**Kick-off: four-way SF6 pad-mounted switchgear**

Utilities with underground 15 kV networks need a locked roadside cabinet that joins one source circuit to three outgoing circuits. We plan 200 a year.

**Electrical**
- 15.5 kV, 600 A, 60 Hz, 95 kV impulse; 12.5 kA symmetrical fault, 32 kA peak.
- The source way breaks load current. Crews must see its open gap on all three phases.
- The outgoing ways clear faults. One feeds single-phase loads, so a fault there opens only the faulted phase. The other two feed three-phase plant and open all phases together.
- Sites have no auxiliary supply. A fault must open its way even if someone holds the handle closed.

**Cables**
- Twelve terminals to IEEE 386, 600 A deadbreak, each with a parking place for its elbow.
- Cables rise through the pad. Terminal axes at least 500 mm above it and 200 mm apart, with 500 mm clear in front of each terminal, measured from its wall.

**Site and handling**
- Existing pads allow 2.25 m wide by 2.45 m deep overall. Height at most 1.6 m.
- At most 1,300 kg with gas, lifted at four points, slings up to 30° from plumb.
- Air from -30 to +40 °C, full sun, 1 kPa of snow on the roof. Enclosure security to IEEE C57.12.28; IP24.
- Doors open at least 95° and stay there in a 12 m/s wind.

**Use**
- One person works each way by hand with at most 250 N.
- No gas top-up for ten years.

**Making**

We have the usual switchgear fabricator's shop: machining, sheet metal, welding, painting and assembly. Regular suppliers cover forging, mouldings, rubber, castings, stampings, extrusions, springs, resin, plating, ceramics, vacuum brazing, windings and electronics.

**Design reasoning**

## What the brief turns into

- **Gas pressure.** I fill to 0.6 bar gauge. At 60 °C in the sun that becomes 1.61 × 333/293 - 1.01 ≈ 0.8 bar, and flat tank walls must bear it.
- **Fault force.** Bus bars 110 mm apart repel with 2×10⁻⁷ × 32,000² / 0.11 = 1.9 kN/m.
- **Contact force.** Closed butt contacts try to blow apart with about 0.44 × 32² = 450 N.
- **Hand force.** 250 N at the end of a handle limits every stored-energy spring.

## Twelve terminals on a short pad

| Choice | Taken | Rejected, and why |
|---|---|---|
| Terminals | Six on the front, six on the rear | Twelve in one row at 272 mm pitch need 3.3 m. Two storeys of poles, each about 680 mm tall, take the tank past 1.6 m |
| Tank | Flat-sided box, 740 mm deep | A cylinder round the same 728 × 831 mm inside is 1,105 mm across, which makes the cabinet about 2.55 m deep |
| Tank wall | 6 mm with ribs | Unribbed plate needs about 14 mm to stay near 140 MPa, which brings the unit to about 1,380 kg |
| Source way | Gas-blast (puffer) switch | A vacuum contact hides its gap, so each phase would need a second, visible break |
| Outgoing ways | Vacuum interrupters | A puffer stroke is 81 mm; a vacuum contact needs 9 mm, so its opening spring gives only about 5 J |
| Tripping | Latch released by a small solenoid | A solenoid holding three poles directly would face 3.1 kN without a supply |

The source way (way 1) and the single-phase way (way 2) face the front. Ways 3 and 4 stand behind them. Way 1's terminals are at 927 mm and the others at 565 mm. Handles for ways 1, 3 and 4 are behind the side doors.

## Holding gas in a flat box

The tank is 304 stainless. Its front and floor are one bent sheet; its 8 mm end plates run down as legs. Without ribs, a 6 mm wall 831 mm high would see 0.08 × 831² / (2 × 6²) = 767 MPa. Ribs every 264 mm leave an end bay of 304 mm, and there the stress is 103 MPa.

Weld studs do not pierce the wall. The lid is welded. Each shaft has two O-rings, and each bushing or window is clamped on a gasket. A 1.5 bar bursting disc vents downward.

## Opening on a fault, whatever the handle does

Each vacuum pole has a push rod that travels 12.9 mm: 9 mm of gap and 3.9 mm of contact-spring follow-through. That spring gives 560 N closed, above the 450 N blow-off.

A toggle with 65 mm links, 8 mm past centre, holds the rod down. Its upper pin sits on a pivoted cradle, not on the frame. Three closed poles push up with 3 × (560 + 470) = 3.1 kN. The cradle's 30:90 mm arms cut this to 1.0 kN on the latch. The latch tip is an arc about its own pivot, so the load does not turn it. I estimate 33 N to release three poles; the solenoid gives 45 N.

Way 2 has three such mechanisms under three handles bolted into one. Ways 3 and 4 have one each, driving three rods through a steel yoke. Current transformers of 1000:1 power the controls, and a capacitor fires the solenoid.

## A source switch with a gap to look at

An over-centre spring throws three contact rods 81 mm, leaving 56 mm between arcing tip and fixed contact. The chambers are clear polycarbonate in one row, with a window at the row's end. The spring's largest torque is 1,490 N × 32 mm = 48 N m, or 191 N at the 250 mm handle, before seal friction.

## Carrying 600 A

Bus bars are 40 × 8 mm copper at 1.9 A/mm²; straps are 40 × 6 mm at 2.5 A/mm². The bars lie flat, so the fault force meets their 40 mm width. The longest span, 840 mm, sees 77 MPa.

## What each family is made of

| Pieces | Material | Process and what it asks |
|---|---|---|
| Wall frames, roof | S235, 2.5 mm | Laser, press brake; one inside bend radius |
| Doors | DC01, 2.5 mm | The same; louvred doors punched on a turret |
| Tank plates and ribs | Stainless 304 | Laser and bend, end and lid ribs sawn from flat bar; TIG weld |
| Clamp rings, 3,600 a year | Stainless 304 | Investment casting; one shape for bushings and windows |
| Bushings, posts, pole housings | Cast epoxy | Gelled under pressure; the metal in bushings and posts keyed by a waist or a groove |
| Switch base, chamber lids | Cast epoxy | Vacuum cast round live copper, to keep out bubbles |
| Links, cranks, cradle, latch | C45 | Laser, then reamed |
| Toggle and contact pins, pivot bars | 42CrMo4 | Turned, nitrided, ground |
| Operating shafts | 17-4PH | Turned, ground, flats milled |
| Bus bars and straps | Copper ETP | Laser; joints silver-plated |
| Vacuum bottles | Alumina, copper, copper-chromium, stainless | Stacked in a jig, brazed in one heat |

At 200 a year, laser and brake suit the sheet parts without dedicated dies. Bought parts include solenoids, contact bands, insulating caps, voltage indicators, control enclosures, feedthroughs, gas fittings, O-rings and fasteners.

## A tank filled from above

1. Weld the open tank with ribs, hoods, bosses and studs.
2. Clamp in bushings and windows; fit current transformers and bus.
3. Build poles and switch on the bench, lower them in and connect them.
4. Pass shafts in from outside, fit seals and handles, and wire the trips.
5. Add desiccant, weld the lid, leak-test and fill.
6. Slide on the front and rear wall frames; bolt the tank brackets and side rails.
7. Hang doors, lay control cables, bolt on the roof.

## Verdict on each target

| Target | Verdict |
|---|---|
| 2.25 × 2.45 × 1.6 m | Met: 2.04 × 2.18 × 1.40 m over hinges and lifting tabs |
| 1,300 kg | Met: about 1,165 kg |
| Terminals 500 mm up, 200 mm apart | Met: 565 and 272 mm at the least |
| 500 mm clear in front | Met: at least 570 mm, to the control boxes on the doors |
| IEEE 386 terminals, parking | Number met: twelve of each; the cast bushings' fit and insulation to IEEE 386 are to be tested |
| Phase-by-phase and three-phase opening | To be tested: way 2 has a mechanism for each phase, ways 3 and 4 one each, but the controls must fire the right one |
| 600 A carried and, on way 1, broken; impulse, fault ratings | To be tested |
| Trip without supply, handle held | To be tested: 45 N against an estimated 33 N |
| Visible gap | To be tested: the far phases are seen through the near chambers, which arcs may cloud. If they do, each phase needs its own window |
| 250 N handle | To be tested: estimated 215 N at worst, on way 1 |
| Lift | To be tested: two legs carrying all give 6.6 kN, 14 MPa across a tab's eye. At 30° each can pull inward with 3.3 kN, 37 mm above the roof's bend. A 6 mm tab would see 268 MPa there, past S235's yield, so the tabs are 12 mm thick: 3,300 × 37 × 6 / (76 × 12²) = 67 MPa. The joggle needs a proof load |
| Snow | To be tested: the roof beam sees about 190 MPa with the roof's weight; the sheet's sag is open |
| Doors | Angle met, about 110° against 95°; wind to be tested |
| Temperature, IEEE C57.12.28, IP24 | To be tested |
| Ten years without gas | To be tested: the density switch makes at 0.4 bar, so all seals together may lose (0.6 - 0.4) / 1.61 = 12% by then |

Trade-offs, and what they leave open:
- Resetting one tripped phase of way 2 opens all three. The buyer has yet to say whether the healthy phases may be cut off for that.
- The vacuum ways show a flag driven by the push rod, not the contacts. A contact that stays closed could pass for open, so nine voltage indicators come with the cabinet, one for each outgoing terminal. The crew fits them on the elbows' capacitive test points, which the elbows must therefore have; the utility still has to confirm this.
- The door stay pulls only about 97 mm from the hinge axis, so gusts load it hard. Its pull at 12 m/s, and the strength of the rod, its rail and the sill's lip, must be worked out before release.
- A control cable may be unplugged only with its way open, because its transformers must not be left open-circuited. Protection against a plug pulled by mistake is missed: before release each transformer needs a crowbar protector on the tank side of the plug, to short it when its voltage rises; it must bear 12.5 A in a fault. The circuit's earth must move there too, as it now runs through the cable's screen and is lost with the plug. Still to be worked out are the protector's firing voltage, which must lie above what the controls use, its heat in a fault, and which lead of each transformer takes the earth.
- Eighteen clamped ports, six shafts and seven fittings can leak, and internal repair means recovering the gas and cutting the lid at the works.

The model does not yet include the crowbar protectors, and its transformer circuits are still earthed through the cable screens. It also leaves out the nine voltage indicators, which sit on the utility's elbows.

design.py (build123d, millimetres) builds the pieces and their assembly, and ends with product, the parts list, where each made piece names the folder of its shop programs. Part 1 of 5:

FILE: design.py
"""Four-way SF6 pad-mounted switchgear, 15.5 kV, 600 A: one puffer switch and three vacuum fault interrupters on a common bus."""

from collections import defaultdict, namedtuple
from math import asin, atan2, ceil, cos, degrees, dist, hypot, pi, radians, sin, sqrt, tan

from build123d import *


VOLTS, AMPS, GAS_BAR = 15500, 600, 0.6
RUNNING, TIGHT, PLAY = 0.06, 0.04, 0.2  # a shaft under or over its reamed hole, and a loose fit
DRILL_POINT = 0.3  # of the diameter
EDGE_BREAK = 0.4  # on cut edges that a hand meets
Spring = namedtuple("Spring", "outside wire coils free fitted")

# ---- Enclosure. On each side x runs along the wall and y inward from its outer face.
WIDTH, DEPTH, HEIGHT = 2007, 2159, 1334  # over the roof
SHEET = 2.5  # and its inside bend radius
MID, FOLD = SHEET / 2, 2 * SHEET  # the sheet's middle line, and the outside radius of a bend
HALF_W, HALF_D = WIDTH / 2 - SHEET, DEPTH / 2 - SHEET
WALL_TOP = HEIGHT - FOLD
POST = 70
FRONT_OPEN, SIDE_OPEN = HALF_W - POST, 403  # half of each doorway
PANEL = HALF_D - SIDE_OPEN  # side wall of a corner panel
GUTTER_W, GUTTER_D = 41, 42  # jamb channel that takes the door's edge
SILL_Z, HEADER_Z, RAIL_STEP, RAIL_LIP_Y, RAIL_GAP = 77, 1281, 30, 11, 3
RAIL_BOLT_IN, RAIL_BOLT_Z = 20, (SILL_Z + 14, HEADER_Z - 14)
BASE_FLANGE, ANCHOR_Y = 46, (150, 500)
ROOF_LIP, ROOF_BOLT_Z, ROOF_BOLT_PITCH = 50, 1308, 322
ROOF_BOLT_X = [k * ROOF_BOLT_PITCH for k in range(-3, 4)]
ROOF_BOLT_Y, BEAM_BOLT_Y = (-332, 332), (-34, 34)
BEAM, BEAM_WALL, BEAM_END = 40, 2, 3
BEAM_HALF = HALF_W - SHEET - BEAM_END
TAB_Y, TAB_W, TAB_T, TAB_EYE_Z = 975, 76, 12, 1366
TAB_BOLTS, TAB_JOGGLE, TAB_END = (0, -150), (-40, -80), 22  # heights from the roof bolts, and the tab below its lower bolt
PEG_AT, COIL_AT = (705, 1175), (575, 1226)  # on the side walls: from the middle, height
HOOK_AT, HOOK_D, HOOK_OUT, STICK_HEAD, STICK_THREAD = (-734, 1110), 5, 20, 58, 15

# ---- Doors
DOOR_Z, DOOR_D, DOOR_GAP, SEAM_X = (81, 1275), 25, 4, -9
MEETING_Z = (SILL_Z + RAIL_STEP + FOLD, HEADER_Z - RAIL_STEP - FOLD)  # the meeting flanges pass between the rails' lips
STOP_X, STOP_W, STOP_H = 16, 50, 30
HINGE_Z, SIDE_HINGE_Z = (300, 1066), (170, 1185)
LEAF_W, LEAF_H, LEAF_T, KNUCKLE_R = 42, 102, 3, 7.5
HINGE_PIN_D, HINGE_PIN_HEAD = 8.73, (13, 3)  # 11/32 inch rod
HINGE_END_PLAY = 0.8  # under the pin's head, set on a feeler gauge as its tip is welded
HINGE_PIN_Z = (-LEAF_H / 2, LEAF_H / 2 + HINGE_END_PLAY)  # its shank
LEAF_BOLT_X, LEAF_BOLT_Z = 25, (-38, 38)
LOUVRE_L, LOUVRE_W, LOUVRE_H, LOUVRE_PITCH = 130, 20, 7, 25.4
LOUVRE_X, LOUVRE_Z = (-623, -459, -295), (274, 848)  # columns, and the lowest edge of each row
STAY_IN, STAY_L, STAY_Y, STAY_Z, STAY_REST, STAY_SHELF = 105, 460, 18, 171, 5, 28
STAY_HOLE = 425  # in the sill, from the jamb: the stay holds the door at 110 degrees
SIGN_AT, SIGN_T, TAG_AT, TAG_SIZE, TAG_END_R = (-465, 987), 1, (477, 1197), (258, 49), 30
LATCH_IN, LATCH_Z = 172, 760  # spindle, from the door's free edge
POCKET_W, POCKET_D, POCKET_TOP, POCKET_FOOT = 133, 40, 70, -154  # heights from the spindle
POCKET_BOLTS = ((0, 88), (-84, -15), (84, -15))
FLAP_PIN, FLAP_CURL, FLAP_OPEN, HASP_Z = (10, 62), 5.5, 103, -60
CAM_Y, CAM_T, CAM_W, CAM_R, CAM_TURN, BUSH_W = 58, 4, 28, 30, 60, 25
CAM_STOP = (CAM_W + PLAY + BUSH_W * sin(radians(CAM_TURN / 2))) / 2 / cos(radians(CAM_TURN / 2))
CAM_PIN = (CAM_R * cos(radians(CAM_TURN / 2)), CAM_R * sin(radians(CAM_TURN / 2)))
GRIP_Y, GRIP_T, GRIP_W, PENTA_X, SPINDLE_D, SPINDLE_FLATS = 19, 18, 25, 34, 16, 11  # turn handle under the flap
PENTA_D, PENTA_PITCH, PENTA_TURN = 12.7, 1.954, 720  # 1/2-13 UNC security bolt to IEEE C57.12.28
PENTA_L, PENTA_RELIEF, PENTA_FLARE, PENTA_HOLLOW = POCKET_D - GRIP_Y, 3, 1.15, (11, 12.4)  # once it is in, its hollow tip is flared to keep it captive
PENTA_SINK = PENTA_FLARE + PENTA_PITCH * PENTA_TURN / 360 + GRIP_T - PENTA_L  # depth of the countersink that the flare stops in
ROD_D, ROD_X, ROD_Y = 10, -90, 45.5
EASY_BEND, TIGHT_BEND = 1.5, 1  # centre-line radii of rod, in diameters
ROD_TIP_Z, ROD_GUIDE_Z = (84, 1274), (145, 1215)
BOX_X, BOX_Z, BOX_W, BOX_H, BOX_D, BOX_LID = 667, 1090, 288, 244, 105, 25
BOX_STUDS = [(x, z) for x in (-160, 160) for z in (-80, 80)]
GLAND_Y, GLAND_Z = 42, -35
BOARD_SIZE, BOARD_T, BOARD_X, BOARD_Y = (150, 100), 1.6, -55, 16  # it lies level with the gland
BOARD_SCREWS, BOARD_HOLE, BOARD_CORNER = [(x, z) for x in (-68, 68) for z in (-43, 43)], 4.3, 3
BOARD_BOSSES = [(BOARD_X + x, GLAND_Z + z) for x, z in BOARD_SCREWS]

# ---- Tank
TANK_X, TANK_Y, TANK_Z = 838, 370, (213, 1050)  # between the end plates, over the faces, floor to rim
WALL, WALL_BEND, END_T, END_Y = 6, 10, 8, 405
END_BEND, LID_X, END_FLANGE = 15, 816, 50  # each end plate is bent in under the lid
INNER_Y, FLOOR_Z, TANK_END, LIP_TOP = TANK_Y - WALL, TANK_Z[0] + WALL, TANK_X + END_T, TANK_Z[1] - END_T - END_BEND
RIB_X, RIB_T, SKID_H = [k * 264 for k in range(-2, 3)], 12, 20
BELLY_H, BELLY_RUN = 55, 240  # the floor ribs deepen toward the middle, against the gas
RIB_H, RIB_GAP, LID_RIB_ASIDE = 75, 3, 18  # the wall ribs stand on the floor ribs, and the lid ribs pass beside them
BRACKET_T, BRACKET_Y, BRACKET_Z, BRACKET_H = 5, 416, 562, 610
BRACKET_BOLT_Z, LIP_BOLT_Y, WALL_BOLT_Y = (-247, 0, 247), 387, 443
EARTH_BOSSES, EARTH_BOSS_H, EARTH_LUG_T, EARTH_BOLT_L = [(s * x, z) for x, z in ((775, 287), (290, 423)) for s in (-1, 1)], 25, 4, 19
REAR_EARTH_BOSSES = EARTH_BOSSES[:2]  # one for each way
GAUGE_AT, PORT_H, RATING_AT, DIAGRAM_AT = (-30, 1000), 14, (-544, 1007), (-517, 790)
FILL_AT, DENSITY_AT, RELIEF_AT = (-130, 600), (-80, 1000), (-132, 250)  # right end, left end, floor
FEEDTHROUGHS = {2: (1, -130, 950), 3: (-1, 130, 990), 4: (1, 130, 990)}  # way: end, y, z
DESICCANT_AT, DESICCANT_SIZE, CAGE_T = (30, -250), (130, 70, 30), 1.5
STUD_FOOT, FOOT_T = {6: 6, 8: 18, 10: 21, 12: 40}, 2  # weld studs, by their thread

# ---- Control cables
CABLE_D, DOOR_LOOP_L, BOX_LEAD_L, SOCKET_H = 9.5, 750, 140, 26
TIES, TIE_FIRST, TIE_PITCH = 5, 12, 11
LOOM_Z, LOOM_ASIDE = 750, 62  # inside the tank: height on the wall, and branches from each pole
CORE_COLOURS = ("brown", "brown", "black", "black", "grey", "grey", "red", "blue", "orange", "violet", "pink", "white")
CT_NETS, TRIP_NETS = [f"CT_{phase}{end}" for phase in "ABC" for end in "12"], [f"TRIP_{phase}{end}" for phase in "ABC" for end in "+-"]
GAS_NETS = ["GAS_1", "GAS_2"]
EARTH_PIN = "13"  # of feedthrough and control board: the cable's screen earths the current transformers' circuit to the tank
CONTROL_CABLES = {  # by door: name, socket and its place, nets, length to the bracket, spare turns and their size
    ("front", 1): ("Way 2 control", "Feedthrough-1", FEEDTHROUGHS[2][1:], CT_NETS + TRIP_NETS, 590, 4, (250, 390)),
    ("front", -1): ("Gas alarm", "Density switch-1", DENSITY_AT, GAS_NETS, 600, 2, (195, 220)),
    ("rear", 1): ("Way 3 control", "Feedthrough-2", FEEDTHROUGHS[3][1:], CT_NETS + TRIP_NETS[:2], 570, 0, (0, 0)),
    ("rear", -1): ("Way 4 control", "Feedthrough-3", FEEDTHROUGHS[4][1:], CT_NETS + TRIP_NETS[:2], 570, 0, (0, 0))}

# ---- Ways. Way 1 (switch) and way 2 (single-pole interrupters) face the front; ways 3 and 4 (three-pole) stand behind them.
PITCH = 272
LEFT_X = [-412 + k * PITCH for k in (-1, 0, 1)]  # phases A, B, C
RIGHT_X = [428 + k * PITCH for k in (-1, 0, 1)]  # phases C, B, A
HIGH_Z, LOW_Z, WINDOW_Z = 927, 565, 680  # bushings of way 1, of the others, and way 2's windows
BUSHING_DX, WINDOW_DX, STAND_DX, STAND_Z = -92, -16, 57, 510  # way 2, from each pole
TILTED_STAND, STAND_TILT = (45, -139), 30  # from the bushing
REAR_WINDOW_Z, SWITCH_WINDOW_Z = 692, 745
STUD_R, CLAMP_LOBE, CLAMP_SIDE, CLAMP_BORE, CLAMP_TOP = 60, 18, 59, 82, 15
FLANGE_D, FLANGE_T, GASKET_D, GASKET_T, BUSHING_HOLE, WINDOW_HOLE = 98, 8, 99, 4, 65, 80
GASKET_FREE = 5  # squeezed by 20% when the clamp ring seats on the wall
COLLAR_D, COLLAR_H, CONE_FOOT, CONE_TIP, CONE_L = 76, 25, 52.1, 39.9, 81  # IEEE 386 600 A deadbreak, cone D
CONE_THREAD, CONE_PITCH, CONE_THREAD_L = 15.875, 2.309, 29  # 5/8-11 UNC
CONDUCTOR_D, CONDUCTOR_IN = 31.75, 108
LUG_Y = CONDUCTOR_IN - TANK_Y  # the conductor's inner end
CAP_D, CAP_L, CAP_BOSS, CAP_EYE = (78, 73), 160, (42, 12), 36  # at its mouth and its end; the eye stands beyond the end
BAIL_AT, BAIL_BAND, BAIL_L, BAIL_W, BAIL_T = 134, (67, 20), 88, 12, 1.5
CAP_TURNS = {1: (-20, 12, 172), 2: (195, -55, 105), 3: (90,) * 3, 4: (90,) * 3}
CT_D, CT_T, CT_TURNS = (63, 110), 32, 1000

# ---- Handles
HOOD_W, HOOD_H, HOOD_D, HOOD_Z, HOOD_WALL, HOOD_CAP = 60, 165, 141, 927, 4, 8
HOOD_CORNER, HOOD_EDGE = 7, 4
SHAFT_D, SHAFT_FLATS, SHAFT_Y, SHAFT_Z = 20, 16, -460, 952
SEAL_STUDS, SEAL_FLANGE, SEAL_HUB = ((26, 36), (26, -36), (-44, 0)), 8, 30  # the first size runs toward the handle's grip
SEAL_RINGS, FACE_GROOVE, JOURNAL_D = (13, 22), (31.5, 38.5, 2), 14  # the groove's diameters and depth
CIRCLIP_GROOVE, CIRCLIP_T, CIRCLIP_ROOM = 19, 1.2, (28, 1.4)  # DIN 471; it holds the shaft between wall and housing
HOOD_PINS = ((10, 57), (10, 82))  # on the outer hoods; the handle passes clear of them
ARM_X, ARM_W, ARM_T, ARM_RISE = 47, 50, 5, 5  # from the hood's side; the closed handle points up by ARM_RISE degrees
ARM_BAR, ARM_TAB, ARM_EYE, ARM_BOLTS, PADLOCK_R, PADLOCK_D = 218, 288, 318, (243, 270), 83, 14
SIDE_ARM, SIDE_ARM_T, HANDLE_TURN = 250, 12, 90

# ---- Vacuum interrupter pole, as it stands behind the front face
POLE_Y, FRAME_W, FRAME_T, CHEEK_T = -190, 72, 4, 10
MOUNT_Y, MOUNT_Z, MOUNT_D, MOUNT_H = -348, (815, 1027), 30, 25
CRANK_R, TOGGLE_L, PAST_CENTRE, LEVER_T, LINK_T, LINK_W, PIN_D = 27, 65, 8, 8, 4, 22, 10  # past centre, three poles hold their handle up with 15 N m
THROW = CRANK_R * sin(radians(HANDLE_TURN / 2))
KNEE = (POLE_Y - PAST_CENTRE, SHAFT_Z - THROW)
TOGGLE_H = sqrt(TOGGLE_L**2 - PAST_CENTRE**2)
TOP_PIN, ROD_PIN = (POLE_Y, KNEE[1] + TOGGLE_H), (POLE_Y, KNEE[1] - TOGGLE_H)
ROD_TRAVEL = (2 * (TOGGLE_H - TOGGLE_L) - 0.1, 2 * (TOGGLE_H - sqrt(TOGGLE_L**2 - (2 * THROW - PAST_CENTRE) ** 2)))
OVERTRAVEL = 1  # once the rod is on its buffer, the rest of the handle's turn lifts the cradle's roller over the latch
LIFT = ROD_TRAVEL[1] - OVERTRAVEL  # contact gap and wipe
POLE_SHAFT, GANG_SHAFT = (SHAFT_Y, SHAFT_Z), (-300, KNEE[1] - THROW)  # of a single pole, and of a three-pole way
CRADLE_ARM, CRADLE_TAIL, CRADLE_TURN, LATCH_BITE = 30, 90, 24.3, 3
CRADLE_RESET, CRADLE_SWING = 2, 32  # the handle resets it: it first swings on to 28 degrees, then back past zero to let the prop in
ROLLER_D, ROLLER_W, ROLLER_OFF, ROLLER_STUD = 16, 11, 0.6, (6, 16)  # cam follower KR 16, ISO 7063
PROP_X = -LEVER_T / 2 - ROLLER_OFF - ROLLER_W / 2
CRADLE_AT = (POLE_Y + CRADLE_ARM, TOP_PIN[1])
PROP_L, TRIP_ARM, RESET_ARM, TRIP_STROKE, ACTUATOR_D, ACTUATOR_L, ACTUATOR_THREAD = 70, 62, 26, 5, 38, 63, 16  # 33 N unlatch three poles
PROP_AT = (CRADLE_AT[0] + CRADLE_TAIL, TOP_PIN[1] - ROLLER_D / 2 - PROP_L)
PIVOT_D, CRADLE_SLOT, STOP_WINDOW, STOP_RIM = 16, 42, 36, 10
CRADLE_STOP = (CRADLE_AT[0] + CRADLE_SLOT * cos(radians(CRADLE_TURN)), CRADLE_AT[1] - CRADLE_SLOT * sin(radians(CRADLE_TURN)))
KNEE_STOP = (KNEE[0] - 30, KNEE[1] + 6)
SHELF_Z, SHELF_T, SHELF_TENONS = PROP_AT[1] - 28, 10, (-45, 10)  # top face; tenons from the latch's pivot
GUIDE_Z, GUIDE_D, CHEEK_BOLTS, BLOCK_W, BLOCK_EDGE = (787, 812), 16, (-25, 25), 70, 3
OPEN_SPRING = Spring(26, 3.4, 7.5, 70, 40)  # 470 N closed; 270 N open, against 230 N at most of gas, bellows, weight and the contact band's friction
WIPE_SPRING = Spring(30, 4.5, 4.5, 48, 38)  # 340 N as the contacts touch, 560 N closed
RESET_SPRING = Spring(14, 1.2, 6, 38, 26)  # 20 N
BUFFER_D, BUFFER_T, YOKE_W, YOKE_H = 30, 4, 25, 30
YOKE_Z = GUIDE_Z[0] - LIFT - BUFFER_T - YOKE_H  # its underside
BOTTLE_Z, STEM_TOP, STEM_D, GAP = 388, 603, 22, 9
TERMINAL_D, TERMINAL_H, SHELL_H, SHELL_T = 28, 20, 300, 6  # the pole housing, from the bottle's seat
SHELL_FLOOR = TERMINAL_H - 1  # the bottle's foot stands proud of it, so that the strap is clamped on copper
SHELL_RIBS = [k * SHELL_H / 4 for k in range(1, 5)]
BAR_W, BAR_T, BUS_T = 40, 6, 8  # 240 and 320 mm2 of copper
COLLECTOR_Z = (12, 34)  # from the bushing's axis
BAND_H, BAND_LOUVRES, BAND_LIP = 18, 16, 2  # a contact band springs into a groove behind this lip
RING_D, RING_SPIGOT, BAR_BEND, LUG_W = 34, 28, 7.5, 36
INSULATOR_Z = (STEM_TOP, YOKE_Z - WIPE_SPRING.fitted)
WIPE_PIN_Z = INSULATOR_Z[1] - 14
SPRING_PIN_D, SPRING_PIN_L, SPRING_PIN_WALL, SPRING_PIN_CHAMFER, SPRING_PIN_SLOT = 4, 30, 0.8, 0.75, 0.48  # ISO 8752
FLAG_T, FLAG_SWING, FLAG_HORN, FLAG_CARD = 2, 18, 10, (-105, (-12, 28))  # the card: from the pole, and its span about the window
FLAG_FULCRUM = (42, SHELF_Z - SHELF_T / 2 - ROD_PIN[1])
TRIPPED = ("2A", "2B", "2C", "3", "4")  # the mechanisms that have a trip actuator

# ---- Vacuum bottle, 12.5 kA, in heights from its seat
BRAZE_GAP, BOTTLE_SHEET, DRAW_R = 0.1, 1, 3  # on a diameter; the sheet of caps and shield, and its inside radius
ENVELOPE_D, ENVELOPE_WALL, ENVELOPE_L = 72, 5, 139
SEAT_D, SEAT_H, NECK_D, DISH_D, DISH_H = 36, 4, 26, (48, 56), 9
ENVELOPE_Z, BOTTLE_H = SEAT_H + DISH_H, SEAT_H + 2 * DISH_H + ENVELOPE_L
SHIELD_D, SHIELD_Z, SHIELD_H, SHIELD_SEAT = 56, 50, 44, 19
BUTT_Z, BUTT_D, BUTT_T, BUTT_SPIGOT, BUTT_SLOTS = 70, 40, 8, (12, 3), 4  # the two contacts
BELLOWS_D, BELLOWS_L, BELLOWS_FREE, STEM_FLANGE = (38, 27), 55, 51, 3
BELLOWS_Z, STEM_GUIDE = BOTTLE_H - BOTTLE_SHEET - BELLOWS_L, (-24, 6)

# ---- Bus
BUS_Y, POST_H = (110, 0, -110), 76  # phases A, B, C
BUS_MID_POSTS, POST_INSERT = ((8,), (), ()), (19, 28)  # the insert across its flats, and its length
BUS_Z, STRAP_Z = FLOOR_Z + FOOT_T + POST_H, BOTTLE_Z - TERMINAL_H - BAR_T

# ---- Puffer switch
ROCKER_ARM, ROCKER_SWING, ROCKER_TUBE, ROCKER_T, ROCKER_GAP = 100, 44, 40, 6, 24
ROCKER_WALL, ROCKER_CORNER = 5, 3
ROCKER_AT = (POLE_Y + ROCKER_ARM, 500)
STROKE = 2 * ROCKER_ARM * tan(radians(ROCKER_SWING / 2))
CONTACT_PIN_Z, CONTACT_D, CONTACT_TOP, TIP_H = ROCKER_AT[1] + STROKE / 2, 22, 785, 10
HOUSING_X, HOUSING_T, HOUSING_MOUNT_Z = PITCH + 80, 8, (445, 615)  # from the middle pole to each plate's inner face
BASE_Z, SLEEVE_Z, BASE_W, BASE_BOLTS = (600, 630), (586, 636), 120, (-40, 40)
CHAMBER_D, CHAMBER_WALL, CHAMBER_TOP, SPIGOT = 100, 4, 810, 4
LID_H, CUP_Z, NOZZLE_Z, NOZZLE_THREAD, NOZZLE_HUB, SLEEVE_THREAD, TIP_SOCKET = 20, (770, 865), 722, 24, 14, 36, (12, 5)
SNAP_R, SNAP_NOSE, SNAP_REACH, SNAP_SEAT = 40, 14, 225, 18  # crank and its end, shaft to anchor, anchor to spring
SNAP_HALF, SNAP_OVER = 70, 12  # the crank each side of its dead centre, and how far past it the handle can push; it then flies free, and at 26 degrees strikes the shaft with 39 N m
SNAP_L = hypot(SNAP_REACH - SNAP_R * cos(radians(SNAP_HALF)), SNAP_R * sin(radians(SNAP_HALF)))
SNAP_STROKE = SNAP_L + SNAP_R - SNAP_REACH
OPERATOR_W, OPERATOR_H, DISC_R, DISC_T, SNAP_T, EYE_T, GUIDE_W, SEAT_L = 44, 160, 56, 8, 8, 8, 20, 34
SEAT_PLAY = 0.6  # the spring seat slides on plate as rolled and cut
SEAT_SLOT = (EYE_T + SEAT_PLAY, GUIDE_W + SEAT_PLAY)
SNAP_PIN, SNAP_SPRING = 12, Spring(36, 6.3, 14.5, 168, SNAP_L - SNAP_NOSE - SEAT_L - SNAP_SEAT)  # 820 N at rest, 2070 N at dead centre, 43 J
OPERATOR_POSTS = [(y, s * (OPERATOR_H / 2 - 12)) for y in (-SNAP_REACH, 30) for s in (-1, 1)]  # from the shaft
SWITCH_REST = 90 - HANDLE_TURN / 2  # the handle swings over the top, so that its weight keeps it on either stop
COUPLING_R, COUPLING_T, COUPLING_L = 44, 10, 40

CUT = Mode.SUBTRACT
UP, DOWN, LEFT, RIGHT, OUT, IN = (0, 0, 1), (0, 0, -1), (-1, 0, 0), (1, 0, 0), (0, -1, 0), (0, 1, 0)
ACROSS = {"x": (Plane.YZ, 1), "y": (Plane.XZ, -1), "z": (Plane.XY, 1)}


# ---------------------------------------------------------------- Features


def slab(sketch, axis, span, mode=Mode.ADD):
    """A sketch extruded along an axis over a span. It is drawn in (y, z), (x, z) or (x, y)."""
    plane, sign = ACROSS[axis]
    extrude(plane.offset(sign * min(span)) * sketch, abs(span[1] - span[0]), dir=plane.z_dir * sign, mode=mode)


def block(x, y, z, mode=Mode.ADD):
    with Locations((sum(x) / 2, sum(y) / 2, sum(z) / 2)):
        Box(*(abs(b - a) for a, b in (x, y, z)), mode=mode)


def boss(d, axis, span, centres=((0, 0),), mode=Mode.ADD):
    with BuildSketch() as circles:
        with Locations(*centres):
            Circle(d / 2)
    slab(circles.sketch, axis, span, mode)


def drill(d, axis, span, centres=((0, 0),)):
    boss(d, axis, span, centres, CUT)


def oblong(w, h, centres=((0, 0),), r=0):
    """Rectangles with corner radius r; at half the width they are slots."""
    with BuildSketch() as shapes:
        with Locations(*centres):
            if 2 * r == min(w, h):
                SlotOverall(max(w, h), min(w, h), rotation=90 * (h > w))
            elif r:
                RectangleRounded(w, h, r)
            else:
                Rectangle(w, h)
    return shapes.sketch


def outline(points, r=0):
    with BuildSketch() as shape:
        with BuildLine():
            Polyline(*points, close=True)
        make_face()
        if r:
            fillet(shape.vertices(), r)
    return shape.sketch


def arc_slot(r, middle, width, swing):
    """Lets a pin of that width swing through the angle."""
    with BuildSketch() as slot:
        with BuildLine(mode=Mode.PRIVATE):
            arc = CenterArc((0, 0), r, middle - swing / 2, swing)
        SlotArc(arc, width)
    return slot.sketch


def hexagon(flats):
    with BuildSketch() as shape:
        RegularPolygon(flats / 2, 6, major_radius=False)
    return shape.sketch


def two_flats(d, flats):
    with BuildSketch() as shape:
        Circle(d / 2)
        Rectangle(d, flats, mode=Mode.INTERSECT)
    return shape.sketch


def squared_hole(play=0):
    """For the four flats of an operating shaft."""
    with BuildSketch() as shape:
        Circle(SHAFT_D / 2 + play)
        Rectangle(SHAFT_FLATS + play, SHAFT_FLATS + play, mode=Mode.INTERSECT)
    return shape.sketch


def turn(profile, mode=Mode.ADD):
    """A profile of (diameter, z) revolved about z."""
    revolve(Plane.XZ * outline([(d / 2, z) for d, z in profile]), Axis.Z, mode=mode)


def nut_end(z, length=13):
    """Profile of an M10 end on a shoulder at z, with its relief and chamfer."""
    return [(7.7, z), (7.7, z + 3), (10, z + 4), (10, z + length - 1), (8, z + length), (0, z + length)]


def cut_flats(flats, span, count=2):
    for k in range(count):
        slab(Rot(Z=360 * k / count) * oblong(2 * flats, flats, [(0, flats)]), "z", span, CUT)


def folded(points, t=SHEET, r=None):
    """Section of a sheet whose middle line runs through the points, with inside radius r (one thickness) at each corner."""
    r = r or t
    spine = [Vector(*p) for p in points]
    ways = [(b - a).normalized() for a, b in zip(spine, spine[1:])]
    with BuildSketch() as section:
        with BuildLine():
            ends = []
            for side in (t / 2, -t / 2):
                offsets = [Vector(-w.Y, w.X) * side for w in ways]
                start = here = spine[0] + offsets[0]
                for corner, a, b, before, after in zip(spine[1:], ways, ways[1:], offsets, offsets[1:]):
                    setback = (r + t / 2) * tan(radians(a.get_angle(b) / 2))
                    Line(here, corner - a * setback + before)
                    here = corner + b * setback + after
                    TangentArc(corner - a * setback + before, here, tangent=a)
                Line(here, spine[-1] + offsets[-1])
                ends.append((start, spine[-1] + offsets[-1]))
            for a, b in zip(*ends):
                Line(a, b)
        make_face()
    return section.sketch


def break_edges(edges, size):
    """Chamfers those that run along a cut, not those across the sheet."""
    if size:
        chamfer([edge for edge in edges if edge.length > FOLD], size)


def polar(r, angle):
    return r * cos(radians(angle)), r * sin(radians(angle))


def bent_rod(points, d, bend=EASY_BEND):
    with BuildPart() as rod:
        with BuildLine() as path:
            FilletPolyline(*points, radius=bend * d)
        with BuildSketch(Plane(points[0], z_dir=Vector(points[1]) - Vector(points[0]))):
            Circle(d / 2)
        sweep(path=path.wire())
    return rod.part


def tube(outside, inside, length):
    with BuildPart() as piece:
        boss(outside, "z", (0, length))
        if inside:
            drill(inside, "z", (0, length))
    return piece.part


def coil_spring(spring):
    return tube(spring.outside, spring.outside - 2 * spring.wire, spring.fitted)


def other_hand(piece):
    with BuildPart() as twin:
        add(piece)
        mirror(about=Plane.YZ, mode=Mode.REPLACE)
    return twin.part


# ---------------------------------------------------------------- Enclosure

NECK_8, NECK_12 = 8.5, 12.5  # square holes for carriage bolts


def hinge_holes(x, heights):
    return [(x, z + dz) for z in heights for dz in LEAF_BOLT_Z]


def make_corner_panel_right():
    """Door post, side wall and both jamb gutters in one sheet. The origin is the outer corner."""
    front_lip, side_lip, step = -POST - GUTTER_W, PANEL + GUTTER_W, GUTTER_D - MID
    with BuildPart() as panel:
        slab(folded([(front_lip + MID, SHEET), (front_lip + MID, step), (MID - POST, step), (MID - POST, MID), (-MID, MID),
                     (-MID, PANEL - MID), (-step, PANEL - MID), (-step, side_lip - MID), (-SHEET, side_lip - MID)]), "z", (0, WALL_TOP))
        for z in ((0, SILL_Z + RAIL_STEP + 0.5), (HEADER_Z - RAIL_STEP - 0.5, WALL_TOP)):  # the lips stop at the rails
            block((front_lip, front_lip + FOLD), (0, GUTTER_D), z, CUT)
            block((-GUTTER_D, 0), (side_lip - FOLD, side_lip), z, CUT)
        foot = (GUTTER_D + 6, PANEL - 12)
        block((-SHEET, 0), (foot[0] - 3, foot[1] + 3), (0, 7), CUT)  # bend reliefs
        slab(folded([(-MID, 20), (-MID, MID), (-BASE_FLANGE, MID)]), "y", foot)
        slab(oblong(14, 30, [(-27, y) for y in ANCHOR_Y], 7), "z", (0, SHEET), CUT)  # M12 anchors in the pad
        drill(9, "y", (0, SHEET), [(ROOF_BOLT_X[-1] - HALF_W, ROOF_BOLT_Z), *hinge_holes(LEAF_BOLT_X - POST - DOOR_GAP / 2, HINGE_Z)])
        drill(9, "x", (-SHEET, 0), [(HALF_D - TAB_Y, ROOF_BOLT_Z + z) for z in TAB_BOLTS])
        drill(9, "x", (-GUTTER_D, SHEET - GUTTER_D), [(PANEL + RAIL_BOLT_IN, z) for z in RAIL_BOLT_Z])
        slab(oblong(NECK_12, NECK_12, [(HALF_D - WALL_BOLT_Y, BRACKET_Z + z) for z in BRACKET_BOLT_Z]), "x", (-SHEET, 0), CUT)
    return panel.part


def make_corner_panel_left():
    with BuildPart() as panel:
        add(other_hand(make_corner_panel_right()))
        drill(9, "x", (0, SHEET), hinge_holes(PANEL + DOOR_GAP / 2 - LEAF_BOLT_X, SIDE_HINGE_Z))  # it carries the side door
    return panel.part


def fold_rail(half, ledge, way, rest):
    """Lip, riser and ledge of a sill (way 1) or header (-1), then the rest of its section."""
    riser, lip = GUTTER_D - SHEET - MID, ledge + way * (RAIL_STEP - MID)
    slab(folded([(RAIL_LIP_Y, lip), (riser, lip), (riser, ledge - way * MID), (MID, ledge - way * MID), *rest]), "x", (RAIL_GAP - half, half - RAIL_GAP))
    for s in (-1, 1):  # the lip stops at the jamb's gutter
        block((s * half, s * (half - GUTTER_W + FOLD)), (0, GUTTER_D), (lip + way * MID, lip + way * (MID - FOLD)), CUT)


def rail_bolt_holes(z):
    slab(oblong(NECK_8, NECK_8, [(s * (SIDE_OPEN - RAIL_BOLT_IN), z) for s in (-1, 1)]), "y", (DOOR_D, GUTTER_D), CUT)


def make_sill(half=FRONT_OPEN, doors=(-1, 1), edge=EDGE_BREAK):
    with BuildPart() as sill:
        fold_rail(half, SILL_Z, 1, [(MID, MID), (GUTTER_D - FOLD, MID)])
        drill(ROD_D + 1, "z", (SILL_Z + 10, SILL_Z + RAIL_STEP), [(s * (half - STAY_HOLE), 22) for s in doors])
        if half == SIDE_OPEN:
            rail_bolt_holes(RAIL_BOLT_Z[0])
        for y in (RAIL_LIP_Y, GUTTER_D - FOLD):  # the lip and the foot
            break_edges(sill.faces().filter_by(Axis.Y).filter_by_position(Axis.Y, y - MID, y + MID).sort_by(Axis.Z)[0].edges(), edge)
    return sill.part


def make_side_sill(edge=EDGE_BREAK):
    return make_sill(SIDE_OPEN, (1,), edge)


def make_header(half=FRONT_OPEN, bolts=ROOF_BOLT_X[1:-1]):
    with BuildPart() as header:
        fold_rail(half, 0, -1, [(MID, WALL_TOP - HEADER_Z)])
        drill(9, "y", (0, SHEET), [(x, ROOF_BOLT_Z - HEADER_Z) for x in bolts])
        if half == SIDE_OPEN:
            rail_bolt_holes(RAIL_BOLT_Z[1] - HEADER_Z)
    return header.part


def make_side_header():
    return make_header(SIDE_OPEN, ROOF_BOLT_Y + BEAM_BOLT_Y)


def make_door_stop():
    with BuildPart() as stop:
        slab(folded([(RAIL_LIP_Y, MID), (DOOR_D + MID, MID), (DOOR_D + MID, STOP_H)]), "x", (-STOP_W / 2, STOP_W / 2))
    return stop.part


def make_roof(edge=EDGE_BREAK):
    """A pan, about the middle of its top. Its corner seams are drawn open, and are welded shut before painting"""
    x, y, z = WIDTH / 2, DEPTH / 2, ROOF_BOLT_Z - HEIGHT
    with BuildPart() as roof:
        for axis, a, b in (("y", x, y), ("x", y, x)):
            slab(folded([(MID - a, -ROOF_LIP), (MID - a, -MID), (a - MID, -MID), (a - MID, -ROOF_LIP)]), axis, (FOLD - b, b - FOLD))
        for s in (-1, 1):  # the front and back lips run on to close the corners
            block((-x, x), (s * y, s * HALF_D), (-ROOF_LIP, -FOLD - 1))
            block((s * x, s * HALF_W), (0.4 - HALF_D, HALF_D - 0.4), (-ROOF_LIP, -FOLD - 1))
        slab(oblong(NECK_8, NECK_8, [(u, z) for u in ROOF_BOLT_X]), "y", (-y, y), CUT)
        slab(oblong(NECK_8, NECK_8, [(u, z) for u in ROOF_BOLT_Y + BEAM_BOLT_Y]), "x", (-x, x), CUT)
        drill(9, "x", (-x, x), [(s * TAB_Y, z) for s in (-1, 1)])
        break_edges(roof.edges().group_by(Axis.Z)[0], edge)
    return roof.part


def make_roof_beam():
    with BuildPart() as beam:
        slab(oblong(BEAM, BEAM, r=2 * BEAM_WALL), "x", (-BEAM_HALF, BEAM_HALF))
        slab(oblong(BEAM - 2 * BEAM_WALL, BEAM - 2 * BEAM_WALL, r=BEAM_WALL), "x", (-BEAM_HALF, BEAM_HALF), CUT)
    return beam.part


def make_beam_end():
    with BuildPart() as plate:
        slab(oblong(96, 42, r=3), "y", (0, BEAM_END))
        drill(9, "y", (0, BEAM_END), [(x, 0) for x in BEAM_BOLT_Y])
    return plate.part


def make_lifting_tab():
    """Joggled under the roof's lip onto the wall, so that its two bolts take the sling's inward pull as a couple. About the upper bolt."""
    eye, on_lip, on_wall = [(0, TAB_EYE_Z - ROOF_BOLT_Z)], -TAB_T / 2, SHEET - TAB_T / 2
    spine = [(on_lip, eye[0][1]), (on_lip, TAB_JOGGLE[0]), (on_wall, TAB_JOGGLE[1]), (on_wall, TAB_BOLTS[1] - TAB_END)]
    with BuildPart() as tab:
        slab(folded(spine, TAB_T, 1.5 * TAB_T), "x", (-TAB_W / 2, TAB_W / 2))
        boss(TAB_W, "y", (-TAB_T, 0), eye)
        drill(36, "y", (-TAB_T, 0), eye)
        slab(oblong(NECK_8, NECK_8, [(0, z) for z in TAB_BOLTS]), "y", (-TAB_T, SHEET), CUT)
    return tab.part


def make_tank_bracket():
    """A Z between the tank's end plate and the side wall. The origin is on the end plate, in the web's front face."""
    reach, mid = HALF_W - SHEET - TANK_END, BRACKET_T / 2
    with BuildPart() as bracket:
        slab(folded([(mid, 60), (mid, mid), (reach - mid, mid), (reach - mid, -60)], BRACKET_T, 6.5), "z", (-BRACKET_H / 2, BRACKET_H / 2))
        slab(oblong(42, 112, [(reach / 2, 0)], 21), "y", (0, BRACKET_T), CUT)
        drill(13.5, "x", (0, BRACKET_T), [(BRACKET_Y - LIP_BOLT_Y, z) for z in BRACKET_BOLT_Z])
        drill(13.5, "x", (reach - BRACKET_T, reach), [(BRACKET_Y - WALL_BOLT_Y, z) for z in BRACKET_BOLT_Z])
    return bracket.part


def make_cable_bracket():
    """The turns of a control cable are tied on between its slots. The origin is on the wall, level with its top."""
    with BuildPart() as bracket:
        slab(folded([(MID, -28), (MID, -MID), (TIE_FIRST + TIES * TIE_PITCH + 6, -MID)]), "x", (-12, 12))
        slab(oblong(10, 4, [(0, TIE_FIRST + k * TIE_PITCH) for k in range(TIES + 1)], 2), "z", (-SHEET, 0), CUT)
    return bracket.part


HOOK_WIRE = [(-HOOK_D / 2, 0, 68), (-HOOK_D / 2, 0, 0), (-2 * HOOK_OUT, 0, 0), (-2 * HOOK_OUT, 0, 20)]
STICK_ROD = [(0, 0, STICK_THREAD), (0, 0, -385), (0, 90, -445), (0, -87, -445)]


def make_tool_hook():
    """Welded to the side wall, which is at x = 0; the hook stick hangs on the stretch at z = 0."""
    return bent_rod(HOOK_WIRE, HOOK_D)


def make_stick_head():
    """The hook that pulls a handle's eye. About the wire that it hangs on."""
    span, centre = (-6, 6), [(0, HOOK_D / 2 - 15)]
    with BuildPart() as head:
        boss(50, "x", span, centre)
        turn([(0, -STICK_HEAD), (26, -STICK_HEAD), (26, -38), (8, -28), (0, -28)])
        fillet(head.edges(Select.NEW), 1)
        drill(30, "x", span, centre)
        block(span, (8, 25), (-30, -4), CUT)
        drill(ROD_D, "z", (-STICK_HEAD, STICK_THREAD + 4 - STICK_HEAD))  # M10
    return head.part


def make_stick_rod():
    return bent_rod(STICK_ROD, ROD_D)


# ---------------------------------------------------------------- Doors


def door_pan(width, hinges, meeting, edge):
    """A folded door. The origin is under its hinge in the outer face; it runs toward -x."""
    (x0, x1), (z0, z1) = (-DOOR_GAP / 2 - width, -DOOR_GAP / 2), DOOR_Z
    with BuildPart() as door:
        for axis, (a, b), (c, d) in (("z", (x0, x1), DOOR_Z), ("x", DOOR_Z, (x0, x1))):
            section = [(a + MID, DOOR_D), (a + MID, MID), (b - MID, MID), (b - MID, DOOR_D)]
            slab(folded(section if axis == "z" else [p[::-1] for p in section]), axis, (c + FOLD, d - FOLD))
        if meeting:
            for z in ((z0, MEETING_Z[0]), (MEETING_Z[1], z1)):
                block((x0, x0 + SHEET), (RAIL_LIP_Y - 2, DOOR_D), z, CUT)
        drill(9, "y", (0, SHEET), hinge_holes(-LEAF_BOLT_X, hinges))
        break_edges(door.edges().group_by(Axis.Y)[-1], edge)
    return door.part


def latch_door(width, hinges, meeting, edge):
    x = LATCH_IN - width - DOOR_GAP / 2
    with BuildPart() as door:
        add(door_pan(width, hinges, meeting, edge))
        block((x - POCKET_W / 2 - 0.5, x + POCKET_W / 2 + 0.5), (0, SHEET), (LATCH_Z + POCKET_FOOT, LATCH_Z + POCKET_TOP), CUT)
        break_edges(door.edges(Select.LAST).group_by(Axis.Y)[0], edge)
        slab(oblong(NECK_8, NECK_8, [(x + u, LATCH_Z + v) for u, v in POCKET_BOLTS]), "y", (0, SHEET), CUT)
    return door.part


def make_right_door(edge=EDGE_BREAK):
    return latch_door(FRONT_OPEN - SEAM_X - 1.5 * DOOR_GAP, HINGE_Z, True, edge)


def make_side_door(edge=EDGE_BREAK):
    return latch_door(2 * (SIDE_OPEN - DOOR_GAP), SIDE_HINGE_Z, False, edge)


def louvre_hood():
    """The wedge that the louvre tool raises; its open edge is at z = 0."""
    half = LOUVRE_L / 2
    with BuildPart() as hood:
        slab(outline([(0, 0), (0, LOUVRE_W), (-LOUVRE_H, 0)]), "x", (-half, half))
        slab(outline([(-half, 0), (LOUVRE_H - half, -LOUVRE_H), (half - LOUVRE_H, -LOUVRE_H), (half, 0)]), "z", (0, LOUVRE_W), Mode.INTERSECT)
    return hood.part


LOUVRES = [(x + FRONT_OPEN - DOOR_GAP / 2, z + k * LOUVRE_PITCH) for x in LOUVRE_X for z in LOUVRE_Z for k in range(3)]  # middles of the open edges


def left_door_pan(edge=EDGE_BREAK):
    return other_hand(door_pan(FRONT_OPEN + SEAM_X - 1.5 * DOOR_GAP, HINGE_Z, True, edge))


def make_left_door():
    hood = louvre_hood()
    with BuildPart() as door:
        add(left_door_pan())
        for y, mode in ((0, Mode.ADD), (SHEET, CUT)):
            with Locations(*[(x, y, z) for x, z in LOUVRES]):
                add(hood, mode=mode)
    return door.part


def make_astragal():
    """Reaches behind the right door, which so holds the left one shut"""
    with BuildPart() as strip:
        slab(folded([(-MID, 8), (-MID, DOOR_D + FOLD - MID), (30, DOOR_D + FOLD - MID)]), "z", (0, MEETING_Z[1] - MEETING_Z[0] - 2 * STOP_H))
    return strip.part


def make_louvre_baffle(edge=EDGE_BREAK):
    """Stops a wire pushed through the louvres, and stiffens the door; air passes its open sides"""
    half, rise = LOUVRE_X[1] - LOUVRE_X[0] + LOUVRE_L / 2 + 15, LOUVRE_Z[1] - LOUVRE_Z[0]
    with BuildPart() as baffle:
        slab(folded([(MID, rise + 105), (MID, rise + 82), (24, rise + 82), (24, -25), (MID, -25), (MID, -48)]), "x", (-half, half))
        sides, ends = baffle.edges().filter_by(Axis.Z).group_by(SortBy.LENGTH)[-1], baffle.edges().group_by(Axis.Z)
        break_edges([*sides, *(ends[k].sort_by(Axis.Y)[-1] for k in (0, -1))], edge)
    return baffle.part


def make_hinge_leaf_right():
    bore = KNUCKLE_R - LEAF_T
    with BuildPart() as leaf:
        boss(2 * KNUCKLE_R, "z", (-LEAF_H / 2, 0))
        drill(2 * bore, "z", (-LEAF_H / 2, 0))
        block((0, KNUCKLE_R), (0, KNUCKLE_R), (-LEAF_H / 2, 0), CUT)  # the curl goes three quarters round
        block((0, LEAF_W), (bore, KNUCKLE_R), (-LEAF_H / 2, LEAF_H / 2))
        block((0, KNUCKLE_R + 0.5), (bore, KNUCKLE_R), (0, LEAF_H / 2), CUT)
        slab(oblong(NECK_8, NECK_8, hinge_holes(LEAF_BOLT_X, [0])), "y", (bore, KNUCKLE_R), CUT)
    return leaf.part


def make_hinge_leaf_left():
    return other_hand(make_hinge_leaf_right())


def make_hinge_pin():
    """Its tip is welded in the lower knuckle, so that it can't be driven out."""
    with BuildPart() as pin:
        boss(HINGE_PIN_D, "z", HINGE_PIN_Z)
        boss(HINGE_PIN_HEAD[0], "z", (HINGE_PIN_Z[1], HINGE_PIN_Z[1] + HINGE_PIN_HEAD[1]))
    return pin.part


def make_stay_rail(edge=EDGE_BREAK):
    """An angle with mitred ends; the stay is stowed in its slots."""
    half = STAY_L / 2 + STAY_SHELF
    with BuildPart() as rail:
        slab(folded([(MID, -STAY_SHELF), (MID, -MID), (STAY_SHELF, -MID)]), "x", (-half, half))
        chamfer(rail.edges().filter_by(Axis.Z).group_by(Axis.Y)[-1], 20)
        break_edges(rail.edges().filter_by_position(Axis.Y, FOLD + MID, STAY_SHELF), edge)
        slab(oblong(21, 11, [(s * (STAY_L - ROD_D) / 2, STAY_Y - SHEET) for s in (-1, 1)], 5.5), "z", (-SHEET, 0), CUT)
    return rail.part


STAY_ROD = [(-STAY_L / 2, 0, -32), (-STAY_L / 2, 0, 0), (STAY_L / 2, 0, 0), (STAY_L / 2, 0, -32)]


def make_door_stay():
    return bent_rod(STAY_ROD, ROD_D, TIGHT_BEND)


def sign_plate(w, h, r, edge=0):
    with BuildPart() as plate:
        slab(oblong(w, h, r=r), "y", (-SIGN_T, 0))
        break_edges(plate.edges().group_by(Axis.Y)[0], edge)
    return plate.part


def make_door_sign(edge=EDGE_BREAK):
    return sign_plate(184, 127, 3, edge)


TAG_HOLES = [(s * (TAG_SIZE[0] / 2 - TAG_END_R + x), z) for s in (-1, 1) for x, z in (polar(TAG_END_R - 7, a) for a in (-40, 0, 40))]


def make_door_tag(edge=EDGE_BREAK):
    (w, h), span = TAG_SIZE, (-SIGN_T, 0)
    with BuildPart() as tag:
        slab(oblong(w, 2 * TAG_END_R, r=TAG_END_R), "y", span)
        slab(oblong(w, h), "y", span, Mode.INTERSECT)
        break_edges(tag.edges().group_by(Axis.Y)[0], edge)
        drill(4, "y", span, TAG_HOLES)
    return tag.part


# ---------------------------------------------------------------- Door latch, about its spindle in the door's outer face


def make_latch_pocket():
    top, back = POCKET_TOP + MID, POCKET_D - MID
    with BuildPart() as pocket:  # the floor slopes out over the door as a drip lip
        slab(folded([(SHEET + MID, top + 32), (SHEET + MID, top), (back, top), (back, POCKET_FOOT + 56), (-MID, POCKET_FOOT + 4), (-MID, POCKET_FOOT - 21)]),
             "x", (-POCKET_W / 2, POCKET_W / 2))
        drill(9, "y", (SHEET, FOLD), POCKET_BOLTS[:1])
        drill(17, "y", (POCKET_D - SHEET, POCKET_D))
        drill(PENTA_D + 2 * PENTA_FLARE + 1, "y", (POCKET_D - SHEET, POCKET_D), [(PENTA_X, 0)])
    return pocket.part


def make_latch_cheek_right():
    x = POCKET_W / 2 + MID
    with BuildPart() as cheek:
        slab(folded([(x, POCKET_D), (x, SHEET + MID), (x + 30, SHEET + MID)]), "z", (POCKET_FOOT - 4, POCKET_TOP + SHEET))
        drill(9, "y", (SHEET, FOLD), POCKET_BOLTS[2:])
    return cheek.part


def make_latch_cheek_left():
    return other_hand(make_latch_cheek_right())


def make_latch_bush():
    """The spindle's bearing; the corners of its step stop the cam both ways."""
    span, seat = (-BUSH_W / 2, BUSH_W / 2), CAM_Y - POCKET_D - PLAY
    with BuildPart() as bush:
        block(span, (-CAM_STOP - 12, BUSH_W / 2), (0, BUSH_W))
        block(span, (-CAM_STOP, BUSH_W / 2), (seat, BUSH_W), CUT)
        drill(SPINDLE_D, "z", (0, seat))
    return bush.part


def make_latch_flap():
    """About its pin."""
    span = (1 - POCKET_W / 2, POCKET_W / 2 - 1)
    with BuildPart() as flap:
        boss(2 * FLAP_CURL, "x", span)
        drill(2 * (FLAP_CURL - SHEET), "x", span)
        block(span, (-FLAP_CURL, 0), (-FLAP_CURL, 0), CUT)
        slab(folded([(MID - FLAP_CURL, 0), (MID - FLAP_CURL, -136), (-22, -145)]), "x", span)
    return flap.part


def make_flap_pin():
    return tube(2 * (FLAP_CURL - SHEET) - PLAY, 0, POCKET_W)


def make_padlock_lug():
    reach = POCKET_D - FOLD - FLAP_PIN[0] + FLAP_CURL
    with BuildPart() as lug:
        block((0, 3), (-reach, 0), (-10, 10))
        drill(11, "x", (0, 3), [(-reach / 2, 0)])
    return lug.part


def make_latch_spindle():
    d, shoulder, end = SPINDLE_D - 0.1, CAM_Y - GRIP_Y, CAM_Y - GRIP_Y + CAM_T - PLAY
    with BuildPart() as spindle:
        turn([(0, 0), (d, 0), (d, end), *nut_end(end)])
        cut_flats(SPINDLE_FLATS - PLAY, (shoulder, end))
    return spindle.part


def make_latch_handle():
    with BuildPart() as handle:
        slab(oblong(96, GRIP_W), "y", (0, GRIP_T))
        drill(SPINDLE_D, "y", (0, GRIP_T))
        with Locations(Plane((PENTA_X, GRIP_T, 0), z_dir=IN)):
            CounterSinkHole(PENTA_D / 2, PENTA_D / 2 + PENTA_SINK, GRIP_T, 90)
    return handle.part


def make_penta_bolt(flare=PENTA_FLARE, mouth=PENTA_HOLLOW[1]):
    with BuildPart() as bolt:
        slab(outline([polar(11.8, 72 * k) for k in range(5)]), "z", (0, 7.9))
        turn([(0, 0), (10, 0), (10, -PENTA_RELIEF), (PENTA_D, -PENTA_RELIEF), (PENTA_D, -PENTA_L), (0, -PENTA_L)])
        if flare:
            turn([(PENTA_D, flare - PENTA_L), (PENTA_D + 2 * flare, -PENTA_L), (PENTA_D, -PENTA_L)])
        turn([(0, -PENTA_L), (mouth, -PENTA_L), (0, DRILL_POINT * PENTA_HOLLOW[0] - PENTA_L)], CUT)
    return bolt.part


def make_latch_cam():
    with BuildPart() as cam:
        slab(oblong(2 * CAM_R + CAM_W, CAM_W, r=CAM_W / 2), "z", (0, CAM_T))
        slab(two_flats(SPINDLE_D + PLAY, SPINDLE_FLATS), "z", (0, CAM_T), CUT)
        drill(ROD_D + 0.3, "z", (0, CAM_T), [(-CAM_R, 0), (CAM_R, 0)])
    return cam.part

def latch_rod_path(way):
    """About its hook in the cam; way 1 runs up, -1 down."""
    x, z = ROD_X + way * CAM_PIN[0], ROD_TIP_Z[way > 0] - LATCH_Z - way * CAM_PIN[1]
    return [(0, 26, 0), (0, 0, 0), (0, 0, way * 120), (x, 0, z - way * 190), (x, 0, z)]


def make_upper_latch_rod():
    return bent_rod(latch_rod_path(1), ROD_D, TIGHT_BEND)


def make_lower_latch_rod():
    return bent_rod(latch_rod_path(-1), ROD_D, TIGHT_BEND)


def make_rod_guide():
    with BuildPart() as guide:
        slab(folded([(MID, -28), (MID, 0), (ROD_Y + 12, 0)]), "x", (-20, 20))
        drill(ROD_D + 0.5, "z", (-MID, MID), [(0, ROD_Y - SHEET)])
    return guide.part


# ---------------------------------------------------------------- Control boxes, about the middle of their backs


def make_control_box_right():
    with BuildPart() as box:
        slab(oblong(BOX_W + 64, 190, r=12), "y", (0, 5))
        slab(oblong(BOX_W, BOX_H, r=16), "y", (0, BOX_D))
        slab(oblong(BOX_W - 8, BOX_H - 8, r=12), "y", (5, BOX_D), CUT)
        boss(10, "y", (5, BOARD_Y), BOARD_BOSSES)
        drill(4, "y", (5, BOARD_Y), BOARD_BOSSES)
        drill(9, "y", (0, 5), BOX_STUDS)
        drill(20, "x", (BOX_W / 2 - 4, BOX_W / 2), [(GLAND_Y, GLAND_Z)])
    return box.part


def make_control_box_left():
    return other_hand(make_control_box_right())


def make_control_lid():
    screws = [(s * (BOX_W / 2 - 14), t * (BOX_H / 2 - 14)) for s in (-1, 1) for t in (-1, 1)]
    with BuildPart() as lid:
        slab(oblong(BOX_W + 4, BOX_H + 4, r=18), "y", (0, BOX_LID))
        fillet(lid.faces().sort_by(Axis.Y)[-1].edges(), 5)
        slab(oblong(BOX_W - 8, BOX_H - 8, r=12), "y", (0, BOX_LID - 4), CUT)
        boss(10, "y", (BOX_LID, BOX_LID + 2), screws)  # captive screws
        slab(oblong(10, 1.5, screws), "y", (BOX_LID + 1, BOX_LID + 2), CUT)
    return lid.part


def bare_board():
    with BuildPart() as board:
        slab(oblong(*BOARD_SIZE, r=BOARD_CORNER), "z", (0, BOARD_T))
        drill(BOARD_HOLE, "z", (0, BOARD_T), BOARD_SCREWS)
    return board.part


def make_control_board():
    """Overcurrent relay, powered by the current transformers that it reads"""
    return bare_board()


def make_alarm_board():
    """Shows at the press of a button whether the density switch has made"""
    return bare_board()


def make_cable_gland():
    with BuildPart() as gland:
        turn([(0, -9), (20, -9), (20, 0), (24, 0), (24, 32), (17, 38), (0, 38)])
        for z in ((0, 6), (14, 28)):
            slab(hexagon(27), "z", z)
        drill(10, "z", (-9, 38))
    return gland.part


# ---------------------------------------------------------------- Fasteners

HEX = {8: (13, 5.3), 10: (16, 6.4), 12: (18, 7.5)}  # across flats, head height
FLANGE = {6: (10, 14.2), 8: (13, 17.9), 10: (15, 21.8), 12: (18, 26)}  # across flats, flange; DIN 6923
CONICAL = {8: (18, 2), 10: (23, 2.5), 12: (29, 3)}  # spring washer, DIN 6908
DOME = {8: (20, 4.5), 12: (28, 6.5)}  # carriage head
COARSE = {4: 0.7, 6: 1, 8: 1.25, 10: 1.5, 12: 1.75}


def make_hex_bolt(d, length):
    with BuildPart() as bolt:
        slab(hexagon(HEX[d][0]), "z", (0, HEX[d][1]))
        boss(d, "z", (-length, 0))
    return bolt.part


def make_bar_bolt(d, length):
    """For a joint that carries current or clamps resin. The captive conical washer is drawn pressed flat; the origin is under it."""
    across, thick = CONICAL[d]
    with BuildPart() as bolt:
        boss(across, "z", (0, thick))
        slab(hexagon(HEX[d][0]), "z", (thick, thick + HEX[d][1]))
        boss(d, "z", (thick - length, 0))
    return bolt.part


def make_carriage_bolt(d, length):
    across, high = DOME[d]
    with BuildPart() as bolt:
        with BuildSketch(Plane.XZ):
            with BuildLine():
                TangentArc((0, high), (across / 2, 0), tangent=(1, 0))
                Polyline((across / 2, 0), (0, 0), (0, high))
            make_face()
        revolve(axis=Axis.Z)
        slab(oblong(d + 0.2, d + 0.2), "z", (-2.4, 0))
        boss(d, "z", (-length, 0))
    return bolt.part


def make_flange_nut(d):
    flats, flange = FLANGE[d]
    with BuildPart() as nut:
        turn([(0, 0), (flange, 0), (flange, 0.15 * d), (flats - 1, 0.3 * d), (0, 0.3 * d)])
        slab(hexagon(flats), "z", (0, d))
        drill(d, "z", (0, d))
    return nut.part


def make_weld_stud(d, length):
    """It is welded by its foot, so that the wall stays unpierced."""
    with BuildPart() as stud:
        turn([(0, 0), (d, 0), (d, length - 0.8), (d - 1.6, length), (0, length)])
        boss(STUD_FOOT[d], "z", (0, FOOT_T))
    return stud.part


def make_earth_bolt():
    with BuildPart() as bolt:
        boss(34, "z", (0, 3))  # captive washer
        slab(hexagon(19), "z", (3, 12))
        boss(PENTA_D, "z", (-EARTH_BOLT_L, 0))
    return bolt.part


def make_earth_lug():
    """The earth wire enters along y, and the socket screw clamps it."""
    with BuildPart() as lug:
        slab(oblong(22, 52, [(0, -15)], 4), "z", (0, EARTH_LUG_T))
        slab(oblong(22, 20, [(0, -31)], 4), "z", (0, 26))
        boss(14, "z", (26, 32), [(0, -31)])
        slab(Pos(0, -31) * hexagon(6), "z", (27, 32), CUT)
        drill(13, "y", (-41, -21), [(0, 11)])
        drill(13.5, "z", (0, EARTH_LUG_T))
    return lug.part


def make_board_screw():
    with BuildPart() as screw:
        turn([(0, -10), (4, -10), (4, 0), (7, 0), (7, 4), (0, 4)])
        slab(hexagon(3), "z", (1.8, 4), CUT)
    return screw.part


def make_e_clip():
    with BuildPart() as clip:
        turn([(8, 0), (16, 0), (16, 1), (8, 1)])
        block((0, 8), (-3.3, 3.3), (0, 1), CUT)
    return clip.part
